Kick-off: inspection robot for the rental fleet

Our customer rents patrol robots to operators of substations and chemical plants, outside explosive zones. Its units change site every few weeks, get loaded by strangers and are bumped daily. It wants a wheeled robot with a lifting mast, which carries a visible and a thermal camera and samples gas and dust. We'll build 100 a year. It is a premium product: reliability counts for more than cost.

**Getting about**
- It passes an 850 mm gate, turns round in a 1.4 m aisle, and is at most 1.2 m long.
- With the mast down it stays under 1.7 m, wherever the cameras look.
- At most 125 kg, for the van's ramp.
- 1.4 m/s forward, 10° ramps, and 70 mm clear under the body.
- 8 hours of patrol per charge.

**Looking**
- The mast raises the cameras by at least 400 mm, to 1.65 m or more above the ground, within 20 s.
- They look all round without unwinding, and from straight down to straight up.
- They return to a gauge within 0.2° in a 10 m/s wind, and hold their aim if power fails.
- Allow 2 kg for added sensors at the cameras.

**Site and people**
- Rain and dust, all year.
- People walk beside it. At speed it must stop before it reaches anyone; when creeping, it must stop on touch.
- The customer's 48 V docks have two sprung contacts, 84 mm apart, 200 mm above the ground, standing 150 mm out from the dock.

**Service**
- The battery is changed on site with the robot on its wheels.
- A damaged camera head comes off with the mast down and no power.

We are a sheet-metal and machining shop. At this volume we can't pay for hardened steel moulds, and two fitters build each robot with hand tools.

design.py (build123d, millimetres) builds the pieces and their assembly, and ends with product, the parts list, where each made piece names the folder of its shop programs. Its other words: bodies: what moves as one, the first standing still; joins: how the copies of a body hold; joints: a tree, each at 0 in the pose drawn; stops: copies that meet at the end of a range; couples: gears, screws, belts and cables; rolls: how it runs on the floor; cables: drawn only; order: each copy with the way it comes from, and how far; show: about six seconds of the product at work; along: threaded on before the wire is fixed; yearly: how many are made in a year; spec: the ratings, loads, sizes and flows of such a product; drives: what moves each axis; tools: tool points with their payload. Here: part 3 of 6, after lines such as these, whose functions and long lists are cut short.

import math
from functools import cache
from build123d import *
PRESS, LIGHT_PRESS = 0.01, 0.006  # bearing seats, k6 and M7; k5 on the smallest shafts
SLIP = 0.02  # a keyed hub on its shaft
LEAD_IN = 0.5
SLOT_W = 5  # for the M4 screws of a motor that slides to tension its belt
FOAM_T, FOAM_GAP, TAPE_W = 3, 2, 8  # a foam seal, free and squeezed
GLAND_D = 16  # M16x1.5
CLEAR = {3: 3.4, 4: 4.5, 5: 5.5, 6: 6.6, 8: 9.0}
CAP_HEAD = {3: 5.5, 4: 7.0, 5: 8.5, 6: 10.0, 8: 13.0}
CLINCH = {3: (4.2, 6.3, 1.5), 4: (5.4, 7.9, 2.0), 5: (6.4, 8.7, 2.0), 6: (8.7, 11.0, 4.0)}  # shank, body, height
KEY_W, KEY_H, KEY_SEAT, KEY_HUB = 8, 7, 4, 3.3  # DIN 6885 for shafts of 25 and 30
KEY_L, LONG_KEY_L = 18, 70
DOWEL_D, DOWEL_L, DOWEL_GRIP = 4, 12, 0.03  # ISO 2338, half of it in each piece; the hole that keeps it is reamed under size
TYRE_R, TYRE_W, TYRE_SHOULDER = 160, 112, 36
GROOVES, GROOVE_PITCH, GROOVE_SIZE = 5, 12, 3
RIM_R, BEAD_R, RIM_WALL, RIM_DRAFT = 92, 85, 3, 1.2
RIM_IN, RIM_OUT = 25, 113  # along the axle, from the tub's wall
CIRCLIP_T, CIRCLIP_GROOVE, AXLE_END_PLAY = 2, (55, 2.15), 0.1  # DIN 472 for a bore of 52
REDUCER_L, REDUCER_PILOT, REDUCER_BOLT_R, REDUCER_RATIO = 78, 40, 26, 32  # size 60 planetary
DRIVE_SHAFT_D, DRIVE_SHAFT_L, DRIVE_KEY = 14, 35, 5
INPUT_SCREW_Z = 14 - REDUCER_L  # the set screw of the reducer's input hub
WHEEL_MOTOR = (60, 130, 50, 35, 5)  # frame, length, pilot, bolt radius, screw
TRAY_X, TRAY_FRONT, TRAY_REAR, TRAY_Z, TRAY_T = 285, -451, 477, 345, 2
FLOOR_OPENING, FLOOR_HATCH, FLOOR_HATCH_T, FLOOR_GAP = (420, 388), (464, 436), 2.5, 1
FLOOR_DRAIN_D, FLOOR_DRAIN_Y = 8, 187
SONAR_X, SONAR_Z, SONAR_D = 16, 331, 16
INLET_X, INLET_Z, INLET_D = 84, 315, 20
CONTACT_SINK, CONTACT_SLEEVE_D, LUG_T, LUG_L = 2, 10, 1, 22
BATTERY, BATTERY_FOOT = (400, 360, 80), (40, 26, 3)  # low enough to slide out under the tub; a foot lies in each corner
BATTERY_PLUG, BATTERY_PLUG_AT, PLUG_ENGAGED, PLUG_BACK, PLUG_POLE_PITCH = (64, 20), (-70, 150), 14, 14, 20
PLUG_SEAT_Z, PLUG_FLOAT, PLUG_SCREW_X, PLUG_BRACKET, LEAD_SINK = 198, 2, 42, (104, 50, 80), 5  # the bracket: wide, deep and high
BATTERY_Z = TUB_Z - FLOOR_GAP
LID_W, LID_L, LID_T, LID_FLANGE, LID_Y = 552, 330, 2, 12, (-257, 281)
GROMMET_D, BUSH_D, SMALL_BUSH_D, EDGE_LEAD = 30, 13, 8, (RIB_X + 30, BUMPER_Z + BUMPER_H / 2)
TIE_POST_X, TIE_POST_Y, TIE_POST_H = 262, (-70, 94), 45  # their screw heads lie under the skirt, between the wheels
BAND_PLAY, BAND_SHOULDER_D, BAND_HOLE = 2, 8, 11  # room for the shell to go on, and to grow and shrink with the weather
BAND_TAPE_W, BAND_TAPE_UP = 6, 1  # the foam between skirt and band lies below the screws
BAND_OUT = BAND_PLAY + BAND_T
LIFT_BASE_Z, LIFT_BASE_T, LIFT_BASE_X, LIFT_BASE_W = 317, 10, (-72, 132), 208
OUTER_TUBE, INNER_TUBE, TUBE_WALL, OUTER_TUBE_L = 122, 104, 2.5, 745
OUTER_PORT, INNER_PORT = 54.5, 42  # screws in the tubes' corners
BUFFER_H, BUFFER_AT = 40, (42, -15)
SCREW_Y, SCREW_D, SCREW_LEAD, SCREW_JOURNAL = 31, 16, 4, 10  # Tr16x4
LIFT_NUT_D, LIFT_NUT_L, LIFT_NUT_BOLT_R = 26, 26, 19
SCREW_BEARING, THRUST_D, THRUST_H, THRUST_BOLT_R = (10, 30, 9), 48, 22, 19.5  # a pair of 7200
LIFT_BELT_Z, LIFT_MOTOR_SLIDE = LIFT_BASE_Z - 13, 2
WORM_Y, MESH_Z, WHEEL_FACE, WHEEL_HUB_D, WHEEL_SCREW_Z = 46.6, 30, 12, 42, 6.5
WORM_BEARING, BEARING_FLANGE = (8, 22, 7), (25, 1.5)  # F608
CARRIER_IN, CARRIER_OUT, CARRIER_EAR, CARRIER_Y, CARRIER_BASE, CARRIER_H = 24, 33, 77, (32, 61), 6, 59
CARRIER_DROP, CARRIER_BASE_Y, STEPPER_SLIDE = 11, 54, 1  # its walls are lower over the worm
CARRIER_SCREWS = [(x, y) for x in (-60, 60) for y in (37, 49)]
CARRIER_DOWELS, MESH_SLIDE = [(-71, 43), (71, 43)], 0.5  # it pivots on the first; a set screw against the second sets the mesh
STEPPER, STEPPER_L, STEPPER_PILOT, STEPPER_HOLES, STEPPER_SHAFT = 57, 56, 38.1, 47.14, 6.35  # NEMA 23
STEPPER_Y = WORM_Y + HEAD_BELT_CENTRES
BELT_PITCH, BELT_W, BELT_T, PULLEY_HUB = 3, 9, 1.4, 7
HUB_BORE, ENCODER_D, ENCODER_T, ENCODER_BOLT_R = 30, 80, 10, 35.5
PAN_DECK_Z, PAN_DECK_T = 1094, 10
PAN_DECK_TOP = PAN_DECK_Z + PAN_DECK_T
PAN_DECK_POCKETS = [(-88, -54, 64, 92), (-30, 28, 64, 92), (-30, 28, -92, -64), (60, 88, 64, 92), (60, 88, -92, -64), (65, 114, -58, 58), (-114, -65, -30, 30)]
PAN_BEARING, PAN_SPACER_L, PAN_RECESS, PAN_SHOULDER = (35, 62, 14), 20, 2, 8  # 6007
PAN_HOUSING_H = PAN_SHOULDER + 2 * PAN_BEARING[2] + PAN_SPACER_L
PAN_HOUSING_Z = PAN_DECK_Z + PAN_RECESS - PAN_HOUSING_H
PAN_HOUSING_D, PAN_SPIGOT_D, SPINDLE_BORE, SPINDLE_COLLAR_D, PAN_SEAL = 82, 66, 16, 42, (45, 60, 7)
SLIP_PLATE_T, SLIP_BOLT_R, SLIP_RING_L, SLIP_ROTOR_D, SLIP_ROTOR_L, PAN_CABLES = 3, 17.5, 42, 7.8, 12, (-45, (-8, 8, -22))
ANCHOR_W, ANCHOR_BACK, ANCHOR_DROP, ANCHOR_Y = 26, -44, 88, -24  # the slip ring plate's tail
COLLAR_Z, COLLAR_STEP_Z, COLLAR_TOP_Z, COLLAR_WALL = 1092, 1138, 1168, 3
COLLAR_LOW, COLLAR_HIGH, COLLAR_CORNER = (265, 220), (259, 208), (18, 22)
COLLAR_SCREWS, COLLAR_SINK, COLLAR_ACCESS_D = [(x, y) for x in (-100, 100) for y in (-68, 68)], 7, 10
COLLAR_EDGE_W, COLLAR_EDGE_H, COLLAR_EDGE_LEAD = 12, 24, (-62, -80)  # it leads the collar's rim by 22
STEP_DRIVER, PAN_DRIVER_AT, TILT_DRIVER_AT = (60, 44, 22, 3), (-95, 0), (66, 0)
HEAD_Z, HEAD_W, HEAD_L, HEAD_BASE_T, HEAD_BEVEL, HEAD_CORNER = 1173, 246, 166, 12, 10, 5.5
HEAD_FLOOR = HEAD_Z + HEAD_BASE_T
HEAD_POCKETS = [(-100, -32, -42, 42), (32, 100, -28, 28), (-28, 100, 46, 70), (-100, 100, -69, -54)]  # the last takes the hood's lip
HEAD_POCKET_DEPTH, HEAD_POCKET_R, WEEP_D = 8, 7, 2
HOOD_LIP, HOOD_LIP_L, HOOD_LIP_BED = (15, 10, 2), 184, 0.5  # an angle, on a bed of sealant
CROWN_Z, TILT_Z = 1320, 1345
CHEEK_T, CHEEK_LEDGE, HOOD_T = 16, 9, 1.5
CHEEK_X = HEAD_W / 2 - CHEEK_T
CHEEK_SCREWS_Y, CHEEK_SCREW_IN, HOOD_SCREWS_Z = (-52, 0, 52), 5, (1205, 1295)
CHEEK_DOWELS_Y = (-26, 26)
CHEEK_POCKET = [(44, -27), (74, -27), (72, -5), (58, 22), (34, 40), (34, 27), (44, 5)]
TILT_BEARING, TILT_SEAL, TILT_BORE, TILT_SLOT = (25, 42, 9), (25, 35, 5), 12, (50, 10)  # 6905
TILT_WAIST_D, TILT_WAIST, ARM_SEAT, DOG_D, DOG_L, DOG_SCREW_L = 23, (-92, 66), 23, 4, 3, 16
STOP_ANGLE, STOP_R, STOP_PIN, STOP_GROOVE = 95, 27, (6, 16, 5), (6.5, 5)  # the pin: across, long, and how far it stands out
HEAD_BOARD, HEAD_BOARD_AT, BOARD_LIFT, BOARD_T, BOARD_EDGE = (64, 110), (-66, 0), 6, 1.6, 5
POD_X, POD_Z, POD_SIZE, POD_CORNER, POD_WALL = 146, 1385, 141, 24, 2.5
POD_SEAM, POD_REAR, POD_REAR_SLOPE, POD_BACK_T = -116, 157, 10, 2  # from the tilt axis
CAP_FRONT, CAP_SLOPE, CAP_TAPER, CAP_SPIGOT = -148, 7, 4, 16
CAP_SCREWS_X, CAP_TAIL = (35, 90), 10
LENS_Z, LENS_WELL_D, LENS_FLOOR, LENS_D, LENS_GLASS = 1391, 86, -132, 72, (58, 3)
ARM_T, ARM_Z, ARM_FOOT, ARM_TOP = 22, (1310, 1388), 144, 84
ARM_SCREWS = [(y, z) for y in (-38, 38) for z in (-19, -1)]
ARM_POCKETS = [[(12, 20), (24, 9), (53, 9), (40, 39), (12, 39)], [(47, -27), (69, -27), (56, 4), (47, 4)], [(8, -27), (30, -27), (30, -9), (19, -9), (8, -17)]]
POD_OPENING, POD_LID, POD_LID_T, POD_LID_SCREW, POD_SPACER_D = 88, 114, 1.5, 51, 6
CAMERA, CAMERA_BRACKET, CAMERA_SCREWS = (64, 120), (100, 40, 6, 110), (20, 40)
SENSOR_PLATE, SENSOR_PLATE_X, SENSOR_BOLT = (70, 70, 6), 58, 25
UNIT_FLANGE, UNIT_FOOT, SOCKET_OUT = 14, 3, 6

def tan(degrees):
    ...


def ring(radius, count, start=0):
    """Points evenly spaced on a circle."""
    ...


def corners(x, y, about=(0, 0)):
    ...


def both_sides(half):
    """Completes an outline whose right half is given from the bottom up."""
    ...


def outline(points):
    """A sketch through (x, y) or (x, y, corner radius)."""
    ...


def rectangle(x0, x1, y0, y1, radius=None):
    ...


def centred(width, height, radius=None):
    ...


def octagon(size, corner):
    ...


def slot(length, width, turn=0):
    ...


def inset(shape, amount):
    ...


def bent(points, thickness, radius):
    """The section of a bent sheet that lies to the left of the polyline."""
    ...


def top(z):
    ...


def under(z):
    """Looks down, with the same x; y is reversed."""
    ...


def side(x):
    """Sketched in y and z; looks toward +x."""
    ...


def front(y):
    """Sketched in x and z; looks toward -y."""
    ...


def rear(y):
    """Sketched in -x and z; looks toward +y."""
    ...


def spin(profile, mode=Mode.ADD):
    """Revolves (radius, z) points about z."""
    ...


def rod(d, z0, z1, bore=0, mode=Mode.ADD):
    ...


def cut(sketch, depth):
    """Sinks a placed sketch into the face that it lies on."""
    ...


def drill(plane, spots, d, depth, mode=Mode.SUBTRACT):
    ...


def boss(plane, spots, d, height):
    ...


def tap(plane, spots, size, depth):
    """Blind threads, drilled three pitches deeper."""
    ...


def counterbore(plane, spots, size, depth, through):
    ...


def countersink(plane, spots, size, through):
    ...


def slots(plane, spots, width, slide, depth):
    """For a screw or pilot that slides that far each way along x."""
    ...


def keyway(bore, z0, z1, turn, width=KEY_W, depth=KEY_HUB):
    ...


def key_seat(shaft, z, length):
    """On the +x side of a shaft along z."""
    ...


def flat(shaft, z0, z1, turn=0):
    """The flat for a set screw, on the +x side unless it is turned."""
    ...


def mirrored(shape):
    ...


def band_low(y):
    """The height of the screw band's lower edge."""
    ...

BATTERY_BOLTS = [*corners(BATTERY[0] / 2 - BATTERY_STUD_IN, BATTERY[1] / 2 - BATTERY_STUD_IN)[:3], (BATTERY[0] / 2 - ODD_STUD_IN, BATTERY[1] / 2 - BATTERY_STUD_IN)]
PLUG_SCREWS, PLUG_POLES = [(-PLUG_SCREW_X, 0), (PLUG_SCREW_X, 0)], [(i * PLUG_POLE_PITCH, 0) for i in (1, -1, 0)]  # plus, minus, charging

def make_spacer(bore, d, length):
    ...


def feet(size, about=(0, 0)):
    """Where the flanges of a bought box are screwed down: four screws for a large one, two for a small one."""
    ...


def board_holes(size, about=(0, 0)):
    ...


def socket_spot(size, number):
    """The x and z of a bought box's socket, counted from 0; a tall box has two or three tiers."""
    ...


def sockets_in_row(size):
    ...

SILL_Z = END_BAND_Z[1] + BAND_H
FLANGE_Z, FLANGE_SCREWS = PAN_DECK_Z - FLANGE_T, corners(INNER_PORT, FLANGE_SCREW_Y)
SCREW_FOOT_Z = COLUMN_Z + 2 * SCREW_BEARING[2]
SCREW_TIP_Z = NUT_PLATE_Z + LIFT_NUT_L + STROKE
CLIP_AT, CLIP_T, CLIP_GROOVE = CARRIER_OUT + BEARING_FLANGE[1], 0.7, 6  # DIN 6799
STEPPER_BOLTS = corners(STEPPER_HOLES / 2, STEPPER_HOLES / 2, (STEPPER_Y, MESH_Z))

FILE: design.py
def make_worm_carrier():
    (y0, y1), back, end = CARRIER_Y, CARRIER_BASE_Y, STEPPER_Y + STEPPER / 2 + 2 * STEPPER_SLIDE
    with BuildPart() as part:
        extrude(outline([(-CARRIER_EAR, y0, 3), (CARRIER_EAR, y0, 3), (CARRIER_EAR, back, 3), (CARRIER_OUT, back, 6.5), (CARRIER_OUT, end),
                         (CARRIER_IN, end), (CARRIER_IN, back, 6.5), (-CARRIER_IN, back, 6.5), (-CARRIER_IN, y1), (-CARRIER_OUT, y1),
                         (-CARRIER_OUT, back, 6.5), (-CARRIER_EAR, back, 3)]), CARRIER_BASE)
        extrude(rectangle(CARRIER_IN, CARRIER_OUT, y0, end), CARRIER_H)
        extrude(rectangle(-CARRIER_OUT, -CARRIER_IN, y0, y1), CARRIER_H)
        extrude(top(CARRIER_H) * rectangle(-CARRIER_OUT, CARRIER_OUT, y0, y1), -CARRIER_DROP, mode=Mode.SUBTRACT)
        drill(top(CARRIER_BASE), CARRIER_SCREWS, CLEAR[4], CARRIER_BASE)
        for spot, d in zip(CARRIER_DOWELS, (DOWEL_D + SLIP, DOWEL_D + 2 * MESH_SLIDE)):
            drill(top(CARRIER_BASE), [spot], d, CARRIER_BASE)
        drill(front(y0), [(CARRIER_DOWELS[1][0], CARRIER_BASE / 2)], 3, CARRIER_DOWELS[1][1] - y0)
        drill(side(CARRIER_OUT), [(WORM_Y, MESH_Z)], WORM_BEARING[1] - PRESS, 2 * CARRIER_OUT)
        slots(side(CARRIER_OUT), [(STEPPER_Y, MESH_Z)], STEPPER_PILOT + 0.3, STEPPER_SLIDE, CARRIER_OUT - CARRIER_IN)
        slots(side(CARRIER_OUT), STEPPER_BOLTS, SLOT_W, STEPPER_SLIDE, CARRIER_OUT - CARRIER_IN)
    return part.part


# ================================================================ pan, about the mast's axis
ENCODER_BOLTS = ring(ENCODER_BOLT_R, 4, 45)
PAN_BOLTS = ring(ENCODER_BOLT_R + 1, 4, 22.5)
SLIP_BOLTS = ring(SLIP_BOLT_R, 3, 90)
PAN_CABLE_HOLES = [(PAN_CABLES[0], y) for y in PAN_CABLES[1]]
PAN_CARRIER_SCREWS, PAN_DOWELS = ([(y, -x) for x, y in spots] for spots in (CARRIER_SCREWS, CARRIER_DOWELS))
PAN_BEARINGS_Z = (PAN_HOUSING_Z + PAN_SHOULDER, PAN_DECK_Z + PAN_RECESS - PAN_BEARING[2])
SLEEVE_Z = PAN_DECK_TOP + MESH_Z + WHEEL_FACE / 2
PAN_KEY_Z = HEAD_FLOOR - 3 - LONG_KEY_L / 2
SPINDLE_RELIEF = HEAD_FLOOR - PAN_HOUSING_Z - 2


def turned(spots):
    """Spots turned a quarter round, for a box that stands along y."""
    return [(-y, x) for x, y in spots]


def driver_feet(about):
    return [(x + about[0], y + about[1]) for x, y in turned(feet(STEP_DRIVER))]


def collar_room(size):
    with BuildSketch() as sketch:
        add(inset(octagon(size, COLLAR_CORNER), COLLAR_WALL))
        fillet(sketch.vertices(), 9)
    return sketch.sketch


def pan_deck_outline():
    return inset(collar_room(COLLAR_LOW), FOAM_GAP)


def make_pan_deck():
    face = top(PAN_DECK_T)
    with BuildPart() as part:
        extrude(pan_deck_outline(), PAN_DECK_T)
        drill(under(0), [(0, 0)], PAN_SPIGOT_D, PAN_RECESS)
        countersink(face, PAN_BOLTS, 4, PAN_DECK_T)
        for spots, d in (([(0, 0)], PAN_BEARING[1] - 6), (PAN_CARRIER_SCREWS + driver_feet(PAN_DRIVER_AT), 4), (PAN_DOWELS, DOWEL_D - DOWEL_GRIP), (COLLAR_SCREWS, 5),
                         (FLANGE_SCREWS, CLEAR[5]), (corners(INNER_PORT, INNER_PORT), CAP_HEAD[6] + 0.5), ([*PAN_CABLE_HOLES, COLLAR_EDGE_LEAD], SMALL_BUSH_D)):
            drill(face, spots, d, PAN_DECK_T)
        for pocket in PAN_DECK_POCKETS:
            cut(under(0) * rectangle(*pocket, 7), PAN_DECK_T - 3)
    return part.part


def make_pan_housing():
    r, seat, spigot, face, c = PAN_HOUSING_D / 2, (PAN_BEARING[1] - PRESS) / 2, PAN_SPIGOT_D / 2 - SLIP, PAN_HOUSING_H - PAN_RECESS, LEAD_IN
    with BuildPart() as part:
        spin([(seat - 3, 0), (r - c, 0), (r, c), (r, face - c), (r - c, face), (spigot, face), (spigot, PAN_HOUSING_H - 0.5), (spigot - 0.3, PAN_HOUSING_H - 0.2),
              (seat + c, PAN_HOUSING_H - 0.2), (seat, PAN_HOUSING_H - 0.2 - c), (seat, PAN_SHOULDER), (seat - 3, PAN_SHOULDER)])
        tap(top(face), PAN_BOLTS, 4, 12)
        tap(under(0), ENCODER_BOLTS, 4, 10)
    return part.part


def make_spindle():  # z = 0 at the housing's underside; lock nut thread M30x1.5 on top
    r, seat, collar, bore, c = HUB_BORE / 2, (PAN_BEARING[0] + PRESS) / 2, SPINDLE_COLLAR_D / 2, SPINDLE_BORE / 2, LEAD_IN
    foot, step, relief = 1 - ENCODER_T, PAN_DECK_TOP - PAN_HOUSING_Z, SPINDLE_RELIEF
    with BuildPart() as part:
        spin([(bore + c, foot), (r - c, foot), (r - SLIP / 2, foot + c), (r - SLIP / 2, 1), (collar, 1), (collar, PAN_SHOULDER), (seat, PAN_SHOULDER),
              (seat, step - 1), (seat - 1, step), (r - SLIP / 2, step), (r - SLIP / 2, relief), (r - 1.2, relief), (r - 1.2, relief + 3), (r, relief + 3),
              (r, relief + 12), (r - 1, relief + 13), (bore + 1, relief + 13), (bore, relief + 12), (bore, foot + c)])
        key_seat(HUB_BORE, PAN_KEY_Z - PAN_HOUSING_Z, LONG_KEY_L)
    return part.part


def make_pan_spacer():
    return make_spacer(PAN_BEARING[0] + 0.2, SPINDLE_COLLAR_D, PAN_SPACER_L)


def make_wheel_spacer():
    return make_spacer(PAN_BEARING[0] + 0.2, SPINDLE_COLLAR_D, PAN_DECK_T - PAN_RECESS + 1)


def make_seal_sleeve():
    with BuildPart() as part:
        add(make_spacer(HUB_BORE, PAN_SEAL[0], HEAD_Z - SLEEVE_Z))
        keyway(HUB_BORE, 0, HEAD_Z - SLEEVE_Z, 0)
    return part.part


def make_slip_ring_plate():  # its tail holds the gland of the mast's cable
    tail = [(ANCHOR_Y + 12, -ANCHOR_DROP), (ANCHOR_BACK, -ANCHOR_DROP), (ANCHOR_BACK, 0), (ANCHOR_Y, 0)]
    with BuildPart() as part:
        rod(ENCODER_D, 0, SLIP_PLATE_T, SPINDLE_BORE + 4)
        extrude(side(0) * bent(tail, SLIP_PLATE_T, SLIP_PLATE_T), ANCHOR_W / 2, both=True)
        drill(top(SLIP_PLATE_T), ENCODER_BOLTS, CLEAR[4], SLIP_PLATE_T)
        drill(top(SLIP_PLATE_T), SLIP_BOLTS, 3, SLIP_PLATE_T)
        drill(top(-ANCHOR_DROP), [(0, ANCHOR_Y)], GLAND_D + 0.3, SLIP_PLATE_T)
    return part.part


def make_collar():
    step, height, seat = COLLAR_STEP_Z - COLLAR_Z, COLLAR_TOP_Z - COLLAR_Z, PAN_DECK_TOP - COLLAR_Z
    with BuildPart() as part:
        extrude(octagon(COLLAR_LOW, COLLAR_CORNER), step)
        extrude(octagon(COLLAR_HIGH, COLLAR_CORNER), height)
        fillet(part.edges().filter_by(Axis.Z), 5)
        chamfer(part.edges().group_by(Axis.Z)[-1], 1)
        extrude(collar_room(COLLAR_LOW), step - COLLAR_WALL, mode=Mode.SUBTRACT)
        extrude(collar_room(COLLAR_HIGH), height - COLLAR_WALL, mode=Mode.SUBTRACT)
        boss(top(seat), COLLAR_SCREWS, 15, height - seat - 1)
        drill(top(height), COLLAR_SCREWS, CLEAR[5], height)
        drill(top(height), COLLAR_SCREWS, 11, COLLAR_SINK)
        drill(top(height), FLANGE_SCREWS, COLLAR_ACCESS_D, COLLAR_WALL)  # plugged; a key reaches the screws that free the head
        rod(PAN_SEAL[1] + 8, height - PAN_SEAL[2] - 2, height - 1)
        rod(PAN_SEAL[1] + 0.1, height - PAN_SEAL[2], height, mode=Mode.SUBTRACT)
        rod(PAN_SEAL[1] - 8, 0, height, mode=Mode.SUBTRACT)
    return part.part


# ================================================================ head
CHEEK_SCREWS = [(s * (CHEEK_X + CHEEK_SCREW_IN), y) for s in (1, -1) for y in CHEEK_SCREWS_Y]
CHEEK_DOWELS = [(s * (CHEEK_X + CHEEK_SCREW_IN), y) for s in (1, -1) for y in CHEEK_DOWELS_Y]
HOOD_X = CHEEK_X + CHEEK_LEDGE - 0.2
HOOD_SCREW_X = CHEEK_X + CHEEK_LEDGE / 2
CROWN_TOP = CROWN_Z + HEAD_L / 2 - TILT_Z
WEEP_HOLES = [((x0 + x1) / 2, (y0 + y1) / 2) for x0, x1, y0, y1 in HEAD_POCKETS]
WHEEL_KEY_X, ARM_KEY_X = CHEEK_X - 20, POD_X - ARM_T / 2 - 1


def make_head_base():
    with BuildPart() as part:
        extrude(centred(HEAD_W, HEAD_L), HEAD_BASE_T)
        chamfer(part.edges().group_by(Axis.Z)[0], HEAD_BEVEL)
        extrude(octagon((HEAD_W, HEAD_L), (HEAD_CORNER, HEAD_CORNER)), HEAD_BASE_T, mode=Mode.INTERSECT)
        rod(HUB_BORE, 0, HEAD_BASE_T, mode=Mode.SUBTRACT)
        keyway(HUB_BORE, 0, HEAD_BASE_T, 180)
        counterbore(under(0), CHEEK_SCREWS, 5, 6, HEAD_BASE_T)
        drill(top(HEAD_BASE_T), CHEEK_DOWELS, DOWEL_D - DOWEL_GRIP, DOWEL_L / 2 + 2)
        tap(top(HEAD_BASE_T), board_holes(HEAD_BOARD, HEAD_BOARD_AT), 3, 6)
        tap(top(HEAD_BASE_T), driver_feet(TILT_DRIVER_AT), 4, 8)
        for pocket in HEAD_POCKETS:
            cut(top(HEAD_BASE_T) * rectangle(*pocket, HEAD_POCKET_R), HEAD_POCKET_DEPTH)
        drill(top(HEAD_BASE_T), WEEP_HOLES, WEEP_D, HEAD_BASE_T)
    return part.part


def head_outline(less=0):
    """The head seen from the side, about the tilt axis."""
    r, floor, crown = HEAD_L / 2 - less, HEAD_FLOOR - TILT_Z, CROWN_Z - TILT_Z
    with BuildSketch() as sketch:
        with BuildLine():
            Polyline((-r, crown), (-r, floor), (r, floor), (r, crown))
            ThreePointArc((r, crown), (0, crown + r), (-r, crown))
        make_face()
    return sketch.sketch


def stop_groove():
    """Over the top of the tilt axis; the arm's pin meets its ends."""
    with BuildSketch() as sketch:
        SlotArc(Edge.make_circle(STOP_R, start_angle=90 - STOP_ANGLE, end_angle=90 + STOP_ANGLE), STOP_GROOVE[0])
    return sketch.sketch


def make_cheek():
    """z = 0 is its inner face. Both cheeks are alike: each has the holes for the worm carrier and for the encoder."""
    floor, land = HEAD_FLOOR - TILT_Z, CHEEK_T - HEAD_CORNER
    with BuildPart() as part:
        extrude(head_outline(HOOD_T), CHEEK_LEDGE)
        extrude(top(CHEEK_LEDGE) * head_outline(), land - CHEEK_LEDGE)
        loft([top(land) * head_outline(), top(CHEEK_T) * head_outline(HEAD_CORNER)], ruled=True)
        extrude(rectangle(-68, 68, floor + 22, -CARRIER_Y[1] - 3, 10), CHEEK_T - 4, mode=Mode.SUBTRACT)
        for hand in (1, -1):
            extrude(outline([(hand * x, y, 4.5) for x, y in CHEEK_POCKET[::hand]]), CHEEK_T - 4, mode=Mode.SUBTRACT)
        cut(top(CHEEK_T) * stop_groove(), STOP_GROOVE[1])
        drill(under(0), CARRIER_DOWELS, DOWEL_D - DOWEL_GRIP, DOWEL_L / 2 + 2)
        drill(front(floor), [(y, CHEEK_SCREW_IN) for y in CHEEK_DOWELS_Y], DOWEL_D + SLIP, DOWEL_L / 2 + 2)
        rod(TILT_BEARING[1] - PRESS, 0, TILT_BEARING[2], mode=Mode.SUBTRACT)
        rod(TILT_SEAL[1], CHEEK_T - TILT_SEAL[2], CHEEK_T, mode=Mode.SUBTRACT)
        rod(TILT_SEAL[1] - 2, 0, CHEEK_T, mode=Mode.SUBTRACT)
        tap(under(0), CARRIER_SCREWS + ENCODER_BOLTS, 4, 10)
        tap(front(floor), [(y, CHEEK_SCREW_IN) for y in CHEEK_SCREWS_Y], 5, 16)
        for hand in (1, -1):
            edge = Plane((hand * (HEAD_L / 2 - HOOD_T), 0, CHEEK_LEDGE / 2), x_dir=(0, 1, 0), z_dir=(hand, 0, 0))
            tap(edge, [(z - TILT_Z, 0) for z in HOOD_SCREWS_Z], 3, 8)
        tap(rear(CROWN_TOP - HOOD_T), [(0, CHEEK_LEDGE / 2)], 3, 8)
    return part.part

def hood_sheet():
    with BuildPart() as part:
        extrude(side(0) * head_outline(), HOOD_X, both=True)
        extrude(side(0) * head_outline(HOOD_T), HOOD_X, both=True, mode=Mode.SUBTRACT)
    return part.part


def make_hood():
    """Screwed at its back and on its crown; its lip holds the front."""
    with BuildPart() as part:
        add(hood_sheet())
        drill(front(HEAD_L / 2 - HOOD_T), [(s * HOOD_SCREW_X, z - TILT_Z) for s in (1, -1) for z in HOOD_SCREWS_Z], CLEAR[3], HOOD_T)
        drill(top(CROWN_TOP), [(s * HOOD_SCREW_X, 0) for s in (1, -1)], CLEAR[3], 2 * HOOD_T)
    return part.part


def hood_lip_section():
    width, height, wall = HOOD_LIP
    return [(0, 0), (width - wall, 0), (width - wall, wall - height), (width, wall - height), (width, wall), (0, wall)]


def make_hood_lip():  # welded inside the foot of the hood's front; it hooks behind the wall of the head base's front pocket
    with BuildPart() as part:
        extrude(side(0) * outline(hood_lip_section()), HOOD_LIP_L / 2, both=True)
    return part.part


def make_tilt_shaft():  # along z; the leads enter by the slot in its middle
    r, seat, arm, bore, c = (HUB_BORE - SLIP) / 2, TILT_BEARING[0] / 2, (ARM_SEAT - SLIP) / 2, TILT_BORE / 2, LEAD_IN
    step, shoulder, end = CHEEK_X + TILT_BEARING[2] + 1, POD_X - ARM_T, POD_X - 1
    half = [(r, CHEEK_X - c), (r - c, CHEEK_X), (seat + PRESS / 2, CHEEK_X), (seat + PRESS / 2, step), (seat - SLIP / 2, step), (seat - SLIP / 2, shoulder),
            (arm, shoulder), (arm, end - c), (arm - c, end), (bore, end)]
    with BuildPart() as part:
        spin([(x, -z) for x, z in reversed(half)] + half)
        rod(HUB_BORE, *TILT_WAIST, TILT_WAIST_D, Mode.SUBTRACT)
        key_seat(HUB_BORE, WHEEL_KEY_X, KEY_L)
        for hand in (1, -1):
            key_seat(ARM_SEAT, hand * ARM_KEY_X, KEY_L)
            drill(side(-ARM_SEAT / 2 + DOG_L + 0.5), [(0, hand * (POD_X - ARM_T / 2))], DOG_D + 0.1, DOG_L + 0.5)  # for the dog point that keeps the arm on
        cut(side(HUB_BORE / 2) * slot(*TILT_SLOT, 90), HUB_BORE)
    return part.part


def make_pod_arm():
    """z = 0 faces the head; the pod is screwed to the other face."""
    low, high = (z - TILT_Z for z in ARM_Z)
    with BuildPart() as part:
        extrude(outline(both_sides([(ARM_FOOT / 2, low, 3), (ARM_FOOT / 2, low + 14, 3), (ARM_TOP / 2, high, 5)])), ARM_T)
        rod(ARM_SEAT, 0, ARM_T, mode=Mode.SUBTRACT)
        keyway(ARM_SEAT, 0, ARM_T, 90)
        for pocket in ARM_POCKETS:
            for hand in (1, -1):
                cut(top(ARM_T) * outline([(hand * x, y, 3.5) for x, y in pocket[::hand]]), ARM_T - 4)
        drill(under(0), [(0, -STOP_R)], STOP_PIN[0] - DOWEL_GRIP, ARM_T)
        counterbore(under(0), [(y, -z) for y, z in ARM_SCREWS], 5, 6, ARM_T)
        drill(front(low), [(0, ARM_T / 2)], 6, -low)
        drill(front(low), [(0, ARM_T / 2)], CLEAR[6], 9)
    return part.part


# ================================================================ pods: the left one, from where the tilt axis meets its inner face
POD_UP, LENS_UP, LENS_X = POD_Z - TILT_Z, LENS_Z - TILT_Z, POD_SIZE / 2
POD_END = Plane((0, POD_REAR, POD_UP), x_dir=(1, 0, 0), z_dir=(0, -1, tan(POD_REAR_SLOPE)))  # looks into the pod
CAP_SCREW_Y = POD_SEAM + CAP_SPIGOT / 2
CAP_TAIL_Y, CAP_TAIL_IN = POD_SEAM + CAP_SPIGOT, POD_WALL + FOAM_GAP
POD_LID_SCREWS = corners(POD_LID_SCREW, POD_LID_SCREW) + ring(POD_LID_SCREW, 4)
CAMERA_FLOOR = LENS_UP - CAMERA[0] / 2
CAMERA_BOLTS = corners(*CAMERA_SCREWS, (LENS_X, 0))


def pod_points(less=0, stretch=1):
    """The pod's section about its middle height; its outer corners are chamfered."""
    half, corner = POD_SIZE / 2 - less, POD_CORNER - 0.6 * less
    x0, x1 = less, POD_SIZE - less
    points = [(x0, -half), (x1 - corner, -half), (x1, corner - half), (x1, half - corner), (x1 - corner, half), (x0, half)]
    return [(x, z * stretch) for x, z in points]


def pod_section(y, less=0):
    return front(y) * Pos(0, POD_UP) * outline(pod_points(less))


@cache
def make_left_pod():
    roof = POD_UP + POD_SIZE / 2
    with BuildPart() as part:
        extrude(pod_section(POD_SEAM), POD_SEAM - POD_REAR - 20)
        extrude(pod_section(POD_SEAM, POD_WALL), POD_SEAM - POD_REAR - 20, mode=Mode.SUBTRACT)
        split(bisect_by=POD_END, keep=Keep.TOP)
        drill(side(POD_WALL), ARM_SCREWS, CLEAR[5], POD_WALL)
        drill(side(POD_WALL), [(0, 0)], BUSH_D, POD_WALL)
        countersink(top(roof), [(x, CAP_SCREW_Y) for x in CAP_SCREWS_X], 3, POD_WALL)
    return part.part


def make_right_pod():
    return mirrored(make_left_pod())


def make_sensor_plate():  # welded on a pod's roof, with four threads M5 for added sensors
    length, width, thickness = SENSOR_PLATE
    with BuildPart() as part:
        extrude(centred(length, width, 6), thickness)
        drill(top(thickness), corners(SENSOR_BOLT, SENSOR_BOLT), 5, thickness)
    return part.part


def make_pod_back():  # a frame; the camera is plugged in through it
    face = top(POD_BACK_T).shift_origin((POD_SIZE / 2, 0, POD_BACK_T))
    with BuildPart() as part:
        extrude(outline(pod_points(1, 1 / math.cos(math.radians(POD_REAR_SLOPE)))), POD_BACK_T)
        cut(face * centred(POD_OPENING, POD_OPENING, 10), POD_BACK_T)
        drill(face, POD_LID_SCREWS, CLINCH[3][0], POD_BACK_T)
    return part.part


def pod_cover(thickness, hole):
    with BuildPart() as part:
        extrude(centred(POD_LID, POD_LID, 8), thickness)
        drill(top(thickness), POD_LID_SCREWS, hole, thickness)
    return part.part


def make_pod_lid():
    return pod_cover(POD_LID_T, CLEAR[3])


def make_pod_gasket():  # closed-cell foam; a spacer in each hole limits the squeeze to a third
    with BuildPart() as part:
        add(pod_cover(FOAM_T, POD_SPACER_D))
        cut(top(FOAM_T) * centred(POD_OPENING, POD_OPENING, 10), FOAM_T)
    return part.part


@cache
def make_left_cap():
    face = Plane((0, CAP_FRONT, POD_UP), x_dir=(1, 0, 0), z_dir=(0, -1, -tan(CAP_SLOPE)))
    spigot, lens = POD_WALL + 0.25, [(LENS_X, LENS_UP)]
    ceiling = POD_UP + POD_SIZE / 2 - spigot
    with BuildPart() as part:
        loft([pod_section(POD_SEAM, 2.5), pod_section(POD_SEAM - 2, 0.5), pod_section(POD_SEAM - 10, 0.5), face * outline(pod_points(CAP_TAPER))], ruled=True)
        extrude(pod_section(POD_SEAM, spigot), -CAP_SPIGOT)
        extrude(pod_section(CAP_TAIL_Y, CAP_TAIL_IN), -CAP_TAIL)  # carries the foam seal
        extrude(pod_section(CAP_TAIL_Y - 2, CAP_TAIL_IN + 2), -CAP_TAIL - 2, mode=Mode.SUBTRACT)
        room = [pod_section(y, spigot + 2) for y in (CAP_TAIL_Y - 2, POD_SEAM - 10)]
        loft([*room, face.offset(-POD_WALL) * outline(pod_points(CAP_TAPER + POD_WALL))], ruled=True, mode=Mode.SUBTRACT)
        boss(front(LENS_FLOOR + 4), lens, LENS_WELL_D + 2 * POD_WALL, 40)
        split(bisect_by=face, keep=Keep.BOTTOM)
        drill(front(CAP_FRONT - 20), lens, LENS_WELL_D, LENS_FLOOR - CAP_FRONT + 20)
        drill(front(LENS_FLOOR), lens, LENS_D - 7.7, 4)
        for x in CAP_SCREWS_X:
            extrude(top(ceiling - 1) * rectangle(x - 6, x + 6, POD_SEAM, CAP_TAIL_Y), -8)
        drill(top(ceiling), [(x, CAP_SCREW_Y) for x in CAP_SCREWS_X], 4, 7)  # heat-set inserts M3
    return part.part


def make_right_cap():
    return mirrored(make_left_cap())


def make_lens_bezel():
    """z = 0 lies on the floor of the cap's well; the window is bonded in from behind."""
    r, glass, spigot = LENS_D / 2, LENS_GLASS[0] / 2 + 0.1, LENS_D / 2 - 4
    with BuildPart() as part:
        spin([(glass, -4), (spigot - LEAD_IN, -4), (spigot, LEAD_IN - 4), (spigot, 0), (r, 0), (r, 5), (r - 1, 6), (r - 4, 6), (r - 4, 4.5), (r - 7, 4.5),
              (glass - 3, 2), (glass - 3, 1), (glass, 1)])
    return part.part


def bracket_section():
    width, height, wall, _ = CAMERA_BRACKET
    return [(0, 0), (0, -height), (wall, -height), (wall, -wall), (width, -wall), (width, 0)]


def make_camera_bracket():  # an angle; x = 0 is the pod's inner wall, z = 0 the camera's seat
    wall, length = CAMERA_BRACKET[2:]
    with BuildPart() as part:
        extrude(Plane.XZ * outline(bracket_section()), length / 2, both=True)
        drill(side(wall), [(y, z - CAMERA_FLOOR) for y, z in ARM_SCREWS], 5, wall)
        drill(side(wall), [(0, -CAMERA_FLOOR)], BUSH_D, wall)
        drill(top(0), [(x - POD_WALL, y) for x, y in CAMERA_BOLTS], CLEAR[3], wall)
    return part.part


# ================================================================ bought parts, drawn to their outside sizes
def hexagon(across_flats):
    with BuildSketch() as sketch:
        RegularPolygon(across_flats / 2, 6, major_radius=False)
    return sketch.sketch


def shank(d, length, start=0):
    return [(0, -length), (d / 2 - d / 10, -length), (d / 2, d / 10 - length), (d / 2, start)]


@cache
def make_cap_screw(d, length):  # ISO 4762
    r = CAP_HEAD[d] / 2
    with BuildPart() as part:
        spin([*shank(d, length), (r, 0), (r, 0.9 * d), (r - d / 10, d), (0, d)])
        cut(top(d) * hexagon({3: 2.5, 4: 3, 5: 4, 6: 5, 8: 6}[d]), 0.55 * d)
    return part.part


@cache
def make_button_screw(d, length):  # ISO 7380
    r, h = 0.95 * d, 0.55 * d
    with BuildPart() as part:
        spin([*shank(d, length), (r, 0), (r, 0.15 * h), (0.8 * r, 0.65 * h, d / 2), (0.42 * r, h), (0, h)])
        cut(top(h) * hexagon(0.6 * d), 0.6 * h)
    return part.part


@cache
def make_countersunk_screw(d, length):  # ISO 10642
    with BuildPart() as part:
        spin([*shank(d, length, -0.62 * d), (1.12 * d, 0), (0, 0)])
        cut(top(0) * hexagon(0.65 * d), 0.44 * d)
    return part.part


@cache
def make_set_screw(d, length):  # ISO 4026
    with BuildPart() as part:
        spin([*shank(d, length), (0, 0)])
        cut(top(0) * hexagon(d / 2), 0.39 * length)
    return part.part


def make_dog_screw():  # ISO 4028 M6; z = 0 is where the point begins
    with BuildPart() as part:
        spin([(0, -DOG_L), (DOG_D / 2, -DOG_L), (DOG_D / 2, 0), (2.4, 0), (3, 0.6), (3, DOG_SCREW_L - DOG_L), (0, DOG_SCREW_L - DOG_L)])
        cut(top(DOG_SCREW_L - DOG_L) * hexagon(3), 3.5)
    return part.part


def make_hex_screw(d, length, across_flats, height):  # ISO 4017
    with BuildPart() as part:
        spin([*shank(d, length), (0, 0)])
        extrude(hexagon(across_flats), height)
    return part.part


@cache
def make_dowel(d, length):  # ISO 2338
    r, c = d / 2, d / 10
    with BuildPart() as part:
        spin([(0, 0), (r - c, 0), (r, c), (r, length - c), (r - c, length), (0, length)])
    return part.part


def make_disc_spring(size):  # a pad's is drawn free, so it stands 0.2 into the pad; a clutch's is drawn as fitted
    bore, d, thickness, height = size
    with BuildPart() as part:
        spin([(bore / 2, 0), (d / 2, height - thickness), (d / 2, height), (bore / 2, thickness)])
    return part.part


def make_clinch_stud(d, length):  # its head lies flush with the sheet at z = 0
    with BuildPart() as part:
        spin([(0, 0), (d / 2, 0), (d / 2, length - d / 10), (0.4 * d, length), (0, length)])
    return part.part


@cache
def make_nut(d, across_flats, height):
    r = across_flats / 2
    with BuildPart() as part:
        extrude(hexagon(across_flats), height)
        spin([(d / 2, 0), (r, 0), (1.2 * r, 0.15 * height), (1.2 * r, 0.85 * height), (r, height), (d / 2, height)], Mode.INTERSECT)
    return part.part


@cache
def make_nylon_nut(d, across_flats, height):  # ISO 10511
    with BuildPart() as part:
        add(make_nut(d, across_flats, height))
        spin([(d / 2, height), (0.47 * across_flats, height), (0.4 * across_flats, height + 1.8), (d / 2, height + 1.8)])
    return part.part


@cache
def make_ring(bore, d, height):
    """Washers, shims, plain spacers, inserts, filter mats and windows."""
    with BuildPart() as part:
        rod(d, min(height, 0), max(height, 0), bore)
    return part.part


def make_cup_washer():  # its shoulder is clamped on the skirt, and only its rubber pad lies on the band
    shoulder = BAND_SHOULDER_D / 2
    with BuildPart() as part:
        spin([(2.65, -BAND_OUT), (shoulder, -BAND_OUT), (shoulder, 0), (9, 0), (9, 2.2), (8, 3.6), (6.6, 3.6), (5.6, 2), (2.65, 2)])
    return part.part


def make_knob():
    with BuildPart() as part:
        spin([(0, 0), (7, 0), (5, 4), (5, 7), (13, 10), (13, 13, 1.4), (0, 13)])
        drill(under(0), [(0, 0)], 4, 8)
    return part.part


def make_cable_lug():
    with BuildPart() as part:
        rod(10, 0, LUG_T)
        extrude(rectangle(-3, 3, 0, LUG_L / 2), LUG_T)
        boss(rear(LUG_L / 2), [(0, 3)], 6.4, LUG_L / 2)
        drill(top(LUG_T), [(0, 0)], 5.3, LUG_T)
    return part.part


def make_tie_post():
    with BuildPart() as part:
        rod(12, 0, TIE_POST_H)
        drill(under(0), [(0, 0)], 5, 10)
        cut(front(-6) * Pos(0, TIE_POST_H - 5) * centred(6, 2.5), 12)
    return part.part


@cache
def make_clinch_nut(d):
    neck, body, height = CLINCH[d]
    with BuildPart() as part:
        rod(body, 0, height, d)
        rod(neck, -0.9, 0, d)
    return part.part


LOCK_NUT_H = 9


def make_lock_nut(d, outside, height=LOCK_NUT_H):  # slotted; a pin socket drives it along its axis
    with BuildPart() as part:
        spin([(d / 2, 0), (min(outside / 2 - 2, d / 2 + 3.5), 0), (outside / 2, 2), (outside / 2, height), (d / 2, height)])
        for turn in range(0, 360, 90):
            cut(top(height) * Rot(Z=turn) * rectangle(outside / 2 - 2, outside, -2.5, 2.5), height)
    return part.part


def make_e_clip():  # DIN 6799, groove 6
    with BuildPart() as part:
        rod(12, 0, CLIP_T, CLIP_GROOVE)
        cut(top(CLIP_T) * outline([(0, -2.7), (2, -2.7), (7, -3.6), (7, 3.6), (2, 2.7), (0, 2.7)]), CLIP_T)
    return part.part


def make_circlip():  # DIN 472, as it lies in its groove
    d, eyes = CIRCLIP_GROOVE[0], [(22, -9), (22, 9)]
    with BuildPart() as part:
        rod(d, 0, CIRCLIP_T, d - 9)
        cut(top(CIRCLIP_T) * rectangle(0, d, -7, 7), CIRCLIP_T)
        boss(top(0), eyes, 6, CIRCLIP_T)
        drill(top(CIRCLIP_T), eyes, 2.5, CIRCLIP_T)
    return part.part


def make_key(length):  # DIN 6885 A; z = 0 lies on its seat
    with BuildPart() as part:
        extrude(slot(length, KEY_W, 90), KEY_H)
    return part.part


def chamfered_ring(bore, d, width):
    r, c = bore / 2, 0.4
    with BuildPart() as part:
        spin([(r, c), (r + c, 0), (d / 2, 0), (d / 2, width), (r + c, width), (r, width - c)])
    return part.part


def race(size):
    return size[0] + 0.32 * (size[1] - size[0])


def make_inner_ring(size):
    return chamfered_ring(size[0], race(size), size[2])


def make_outer_ring(size, flange=None):
    """With the balls and their shields, which lie a little below the faces."""
    bore, d, width = size
    r0, r1 = race(size) / 2 + 0.3, d / 2 - 0.14 * (d - bore)
    with BuildPart() as part:
        spin([(r0, 0.2), (r1, 0.2), (r1, 0), (d / 2 - 0.3, 0), (d / 2, 0.3), (d / 2, width - 0.3), (d / 2 - 0.3, width), (r1, width), (r1, width - 0.2), (r0, width - 0.2)])
        if flange:
            rod(flange[0], width - flange[1], width, d - 1)
    return part.part


def make_seal(size):  # DIN 3760, its lip toward z = 0
    r, outside, width = size[0] / 2, size[1] / 2, size[2]
    with BuildPart() as part:
        spin([(outside - 1.5, 0), (outside, 0), (outside, width), (r + 1, width), (r + 1, 2.5), (r, 1.6), (r, 1.2), (r + 2, 0.8), (r + 2, width - 1.5), (outside - 1.5, width - 1.5)])
    return part.part


def make_tyre():
    mid, bead, half = (RIM_IN + RIM_OUT) / 2, (RIM_OUT - RIM_IN) / 2 - RIM_WALL, TYRE_W / 2
    grip = 0.978 * BEAD_R  # it is stretched onto the rim
    wall = [(grip, bead), (RIM_R + 0.3, bead), (RIM_R + 0.3, bead + RIM_WALL), (RIM_R + 15, half, 24), (TYRE_R - 4, half - 1, TYRE_SHOULDER), (TYRE_R, 14, 150)]
    with BuildPart() as part:
        spin([(r, mid + z, *corner) for r, z, *corner in wall] + [(r, mid - z, *corner) for r, z, *corner in reversed(wall)])
        for i in range(GROOVES):
            z = mid + (i - (GROOVES - 1) / 2) * GROOVE_PITCH
            rod(2 * TYRE_R + 2, z - GROOVE_SIZE / 2, z + GROOVE_SIZE / 2, 2 * (TYRE_R - GROOVE_SIZE - 1), Mode.SUBTRACT)
    return part.part


def make_servo_case(size, shaft):
    """Stator, brake and encoder; z = 0 is the flange's face and the shaft points to +z."""
    frame, length, pilot, bolt_r, screw = size
    notch = bolt_r / math.sqrt(2) - CAP_HEAD[screw] / 2 - 0.7
    with BuildPart() as part:
        extrude(centred(frame, frame, 3), -length)
        for turn in range(0, 360, 90):
            cut(top(-8) * Rot(Z=turn) * rectangle(notch, frame, notch, frame, 4), length)
        for z in (0.55 * length, 0.8 * length):  # the seams of the brake and encoder covers
            with BuildPart(mode=Mode.SUBTRACT):
                extrude(top(-z) * centred(frame + 2, frame + 2), 1)
                extrude(top(-z) * centred(frame - 1.6, frame - 1.6), 1, mode=Mode.SUBTRACT)
        rod(pilot, 0, 3)
        drill(top(0), ring(bolt_r, 4, 45), CLEAR[screw], 8)
        rod(shaft + 0.1, -0.85 * length, 3, mode=Mode.SUBTRACT)
        rod(frame / 2 + 1, -0.5 * length, -12, mode=Mode.SUBTRACT)
        extrude(front(frame / 2 + 12) * Pos(0, -0.68 * length) * centred(18, 22, 2), 12)  # power and encoder socket
    return part.part


def make_servo_rotor(size, shaft, reach):
    frame, length = size[:2]
    with BuildPart() as part:
        rod(shaft, -0.85 * length + 0.2, reach)
        rod(frame / 2, -0.5 * length + 0.2, -12.2)
        flat(shaft, 5, reach)
    return part.part


def make_reducer_case():
    """z = 0 is its output face."""
    frame, _, pilot, bolt_r, _ = WHEEL_MOTOR
    with BuildPart() as part:
        rod(frame, -REDUCER_L, 0)
        extrude(top(-REDUCER_L) * centred(frame, frame, 3), 22)
        rod(REDUCER_PILOT, 0, 3)
        spin([(0, 3), (8.55, 3), (8.55, -16), (23, -16), (23, -46), (13.05, -46), (13.05, 3.2 - REDUCER_L), (pilot / 2, 3.2 - REDUCER_L), (pilot / 2, -REDUCER_L), (0, -REDUCER_L)], Mode.SUBTRACT)
        drill(top(0), ring(REDUCER_BOLT_R, 4, 45), 5, 10)
        drill(under(-REDUCER_L), ring(bolt_r, 4, 45), 5, 12)
        drill(side(frame / 2), [(0, INPUT_SCREW_Z)], 6, frame / 2)
    return part.part


def make_reducer_output():
    """The planet carrier, the shaft and its key."""
    with BuildPart() as part:
        spin([(0, -45.8), (22.5, -45.8), (22.5, -16.2), (8.5, -16.2), (8.5, 5), (DRIVE_SHAFT_D / 2, 5), (DRIVE_SHAFT_D / 2, DRIVE_SHAFT_L - 0.5),
              (DRIVE_SHAFT_D / 2 - 0.5, DRIVE_SHAFT_L), (0, DRIVE_SHAFT_L)])
        rod(11, -46, -30, mode=Mode.SUBTRACT)
        extrude(side(4) * Pos(0, DRIVE_SHAFT_L - 12) * slot(20, DRIVE_KEY, 90), DRIVE_KEY)
    return part.part


def make_reducer_input():
    """The sun pinion on its hub, which a set screw holds on the flat of the motor's shaft."""
    with BuildPart() as part:
        rod(26, 6 - REDUCER_L, -46.2)
        rod(10, -46.2, -30.5)
        rod(DRIVE_SHAFT_D + SLIP, -REDUCER_L, 30.2 - REDUCER_L, mode=Mode.SUBTRACT)
        drill(side(13), [(0, INPUT_SCREW_Z)], 5, 13)
    return part.part


def make_stepper_case():
    with BuildPart() as part:
        extrude(octagon((STEPPER, STEPPER), (5, 5)), -STEPPER_L)
        extrude(centred(STEPPER, STEPPER, 5), -5)
        rod(STEPPER_PILOT, 0, 1.6)
        rod(STEPPER_SHAFT + 0.1, 4 - STEPPER_L, 2, mode=Mode.SUBTRACT)
        rod(36, 12 - STEPPER_L, -12, mode=Mode.SUBTRACT)
        drill(top(0), corners(STEPPER_HOLES / 2, STEPPER_HOLES / 2), 4, 8)
    return part.part


def make_stepper_rotor():
    with BuildPart() as part:
        rod(STEPPER_SHAFT, 4.2 - STEPPER_L, 28)
        rod(35, 12.2 - STEPPER_L, -12.2)
        flat(STEPPER_SHAFT, 8, 28)
    return part.part


def pulley_radius(teeth):
    return teeth * BELT_PITCH / math.pi / 2 - 0.38


def pulley_hub(teeth):
    return 18 if teeth < 20 else 24


PULLEY_FLANGE = BELT_W / 2 + 1.5
PULLEY_SCREW_Z = -PULLEY_FLANGE - PULLEY_HUB / 2 + 0.5


def make_pulley(teeth, bore):
    """HTD 3M, drawn to its tips; z = 0 is the belt's middle, and the hub with its set screw lies below."""
    r, foot = pulley_radius(teeth), 0.5 - PULLEY_FLANGE - PULLEY_HUB
    with BuildPart() as part:
        rod(2 * r + 4, -PULLEY_FLANGE, PULLEY_FLANGE)
        rod(2 * r + 6, 1 - PULLEY_FLANGE, PULLEY_FLANGE - 1, 2 * r, Mode.SUBTRACT)
        rod(pulley_hub(teeth), foot, -PULLEY_FLANGE)
        rod(bore, foot, PULLEY_FLANGE, mode=Mode.SUBTRACT)
        drill(side(pulley_hub(teeth) / 2), [(0, PULLEY_SCREW_Z)], 4, pulley_hub(teeth) / 2)
    return part.part


def belt_loop(large, small, centres):
    lean = math.asin((large - small) / centres)
    on = lambda x, r, hand: (x + r * math.sin(lean), hand * r * math.cos(lean))
    with BuildSketch() as sketch:
        with BuildLine():
            ThreePointArc(on(0, large, 1), (-large, 0), on(0, large, -1))
            Line(on(0, large, -1), on(centres, small, -1))
            ThreePointArc(on(centres, small, -1), (centres + small, 0), on(centres, small, 1))
            Line(on(centres, small, 1), on(0, large, 1))
        make_face()
    return sketch.sketch


def make_belt(teeth, centres):  # drawn without its teeth
    small, large = (pulley_radius(n) + 0.02 for n in teeth)
    with BuildPart() as part:
        extrude(belt_loop(large + BELT_T, small + BELT_T, centres), BELT_W / 2, both=True)
        extrude(belt_loop(large, small, centres), BELT_W / 2, both=True, mode=Mode.SUBTRACT)
    return part.part


SCREW_END_Z = LIFT_BELT_Z - PULLEY_FLANGE


def make_lead_screw():
    """With its ends machined: a journal, a thread M10x0.75, a seat for the pulley, and M6 in the tip."""
    foot, neck, tip = (z - SCREW_END_Z for z in (SCREW_FOOT_Z, LIFT_BASE_Z, SCREW_TIP_Z))
    with BuildPart() as part:
        rod(SCREW_D, foot, tip)
        rod(SCREW_JOURNAL + PRESS, foot - 2 * SCREW_BEARING[2] + 2, foot)
        rod(SCREW_JOURNAL, neck, foot)
        rod(8, 0, neck)
        flat(8, 0, neck - 1)
        drill(top(tip), [(0, 0)], 6, 14)
    return part.part


def make_lift_nut():
    with BuildPart() as part:
        rod(48, -10, 0, SCREW_D + 0.1)
        rod(LIFT_NUT_D, 0, LIFT_NUT_L, SCREW_D + 0.1)
        drill(top(0), ring(LIFT_NUT_BOLT_R, 4, 45), CLEAR[5], 10)
    return part.part


def make_buffer():
    with BuildPart() as part:
        spin([(0, -LIFT_BASE_T), (3, -LIFT_BASE_T), (3, 0), (10, 0), (10, BUFFER_H, 2), (0, BUFFER_H)])
    return part.part


def make_limit_switch():
    with BuildPart() as part:
        rod(8, -TUBE_WALL - 4.5, 22)
        rod(6, 22, 28)
    return part.part


def make_encoder_stator():
    with BuildPart() as part:
        rod(ENCODER_D, 0, ENCODER_T, 44.6)
        drill(top(ENCODER_T), ENCODER_BOLTS, CLEAR[4], ENCODER_T)
    return part.part


def make_slip_ring_case():
    with BuildPart() as part:
        rod(44, -2.5, 0)
        rod(22, -SLIP_RING_L, 0)
        rod(SLIP_ROTOR_D + 0.1, 4 - SLIP_RING_L, 0, mode=Mode.SUBTRACT)
        drill(top(0), SLIP_BOLTS, CLEAR[3], 2.5)
    return part.part


def make_slip_ring_rotor():
    with BuildPart() as part:
        rod(SLIP_ROTOR_D, 4.2 - SLIP_RING_L, SLIP_ROTOR_L)
    return part.part


@cache
def make_unit(size, fins=False):
    """An electrical box on two flanges, with a row of sockets toward -y."""
    length, width, height, count = size
    with BuildPart() as part:
        extrude(centred(length + 2 * UNIT_FLANGE, width, 3), UNIT_FOOT)
        extrude(centred(length, width, 3), height)
        drill(top(UNIT_FOOT), feet(size), CLEAR[4], UNIT_FOOT)
        with BuildSketch(front(-width / 2)) as sockets, Locations(*[socket_spot(size, i) for i in range(count)]):
            Rectangle(min(20, length / sockets_in_row(size) - 2), 11)
        extrude(sockets.sketch, SOCKET_OUT)
        if fins:
            with BuildSketch(top(height)) as gaps, GridLocations(10, 0, length // 10 - 1, 1):
                Rectangle(6, width)
            cut(gaps.sketch, 3)
    return part.part


def make_battery():
    """A cased pack with a foot in each corner, and a touch-proof socket in its top."""
    (length, width, height), (foot_l, foot_w, foot_t) = BATTERY, BATTERY_FOOT
    with BuildPart() as part:
        extrude(centred(length, width, 8), height)
        for corner in corners(length / 2, width / 2):
            cut(top(height) * Pos(*corner) * centred(2 * foot_l, 2 * foot_w, 6), height - foot_t)
        drill(top(foot_t), BATTERY_BOLTS, CLEAR[6], foot_t)
        cut(top(height) * Pos(*BATTERY_PLUG_AT) * centred(*BATTERY_PLUG, 4), PLUG_ENGAGED + PLUG_FLOAT)
    return part.part


def make_battery_plug():
    """z = 0 is the seat of its flange. Its tapered nose floats, and finds the pack's socket as the hatch is drawn up."""
    nose = PLUG_SEAT_Z - BATTERY_Z - BATTERY[2] + PLUG_ENGAGED
    with BuildPart() as part:
        extrude(top(-nose) * centred(*BATTERY_PLUG, 4), nose + PLUG_BACK)
        chamfer(part.edges().group_by(Axis.Z)[0], 3)
        extrude(centred(2 * PLUG_SCREW_X + 12, BATTERY_PLUG[1], 4), UNIT_FOOT)
        drill(top(UNIT_FOOT), PLUG_SCREWS, CLEAR[4], UNIT_FOOT)
        drill(top(PLUG_BACK), PLUG_POLES, 8, LEAD_SINK)
    return part.part


def make_drain_valve():
    """Its head lies under the floor hatch, and its stem ends flush with the hatch's top; its lips open downward."""
    r = FLOOR_DRAIN_D / 2
    with BuildPart() as part:
        spin([(r - 1.5, -FLOOR_HATCH_T), (r + 0.25, -FLOOR_HATCH_T), (r + 0.25, 0), (r + 2, 0), (r + 2, 1.5), (r, 1.5), (1.5, 9), (0.5, 9), (r - 1.5, 1.5)])
    return part.part


def make_grommet():
    with BuildPart() as part:
        spin([(12, -2.5), (GROMMET_D / 2, -2.5), (16.2, 0), (GROMMET_D / 2, 0), (GROMMET_D / 2, LID_T), (18, LID_T), (18, LID_T + 2, 0.8), (12, LID_T + 2)])
    return part.part


def make_cable_bush(hole):
    with BuildPart() as part:
        rod(hole + 0.5, -8.5, 0, hole - 3)
        rod(hole + 3, 0, 1.5, hole - 3)
    return part.part


def make_blanking_plug(hole):
    with BuildPart() as part:
        rod(hole + 0.5, -6, 0)
        rod(hole + 3, 0, 1.5)
    return part.part


GLAND_H = 25


def make_gland():
    with BuildPart() as part:
        extrude(hexagon(19), 3.5)
        spin([(0, -8), (GLAND_D / 2, -8), (GLAND_D / 2, 0), (7.6, 0), (7.6, 5.5), (10.6, 5.5), (10.6, 19), (10, 20), (7.6, GLAND_H), (0, GLAND_H)])
        rod(9, -8, GLAND_H, mode=Mode.SUBTRACT)
    return part.part


def make_foam_tape(seat):
    """As it lies round its seat before it is squeezed."""
    with BuildPart() as part:
        with BuildSketch():
            offset(seat, FOAM_T)
            add(seat, mode=Mode.SUBTRACT)
        extrude(amount=TAPE_W)
    return part.part


def make_band_tape():
    """As it lies round the skirt before the band squeezes it."""
    (y0, z0), (y1, z1) = ((y, band_low(y) + BAND_TAPE_UP) for y in (TRAY_FRONT - FOAM_T, TRAY_REAR + FOAM_T))
    with BuildPart() as part:
        extrude(side(0) * outline([(y0, z0), (y1, z1), (y1, z1 + BAND_TAPE_W), (y0, z0 + BAND_TAPE_W)]), TRAY_X + FOAM_T, both=True)
        extrude(rectangle(-TRAY_X, TRAY_X, TRAY_FRONT, TRAY_REAR), SILL_Z, mode=Mode.SUBTRACT)
    return part.part


def make_panel_part(head_d, head_h, length):
    """A switch or socket for a hole of 22.3; its thread is M22x1."""
    with BuildPart() as part:
        spin([(0, -length), (11, -length), (11, 0), (head_d / 2, 0), (head_d / 2, head_h, 0.9), (0, head_h)])
    return part.part


def make_main_switch():
    with BuildPart() as part:
        add(make_panel_part(44, 6, 45))
        extrude(top(6) * slot(40, 10, 90), 16)
    return part.part


def make_stop_head():
    with BuildPart() as part:
        spin([(0, 2), (20, 2), (20, 20, 3), (26, 24, 2), (26, 32, 4), (0, 33)])
    return part.part


def make_sonar():
    with BuildPart() as part:
        spin([(0, -16), (SONAR_D / 2, -16), (SONAR_D / 2, 0), (12, 0), (12, 3, 1), (9.5, 3), (9.5, 2), (0, 2)])
        drill(top(2), [(0, 0), *ring(5.5, 6)], 3, 1)
    return part.part


def make_air_inlet():
    """A rain-shielded fitting with a thread M20x1.5 and a hose barb."""
    with BuildPart() as part:
        spin([(2, -30), (3, -30), (3, -16), (INLET_D / 2, -16), (INLET_D / 2, 0), (17, 0), (17, 8, 2), (13, 8), (13, 6), (2, 6)])
        drill(top(6), ring(8.5, 6), 4, 3)
    return part.part
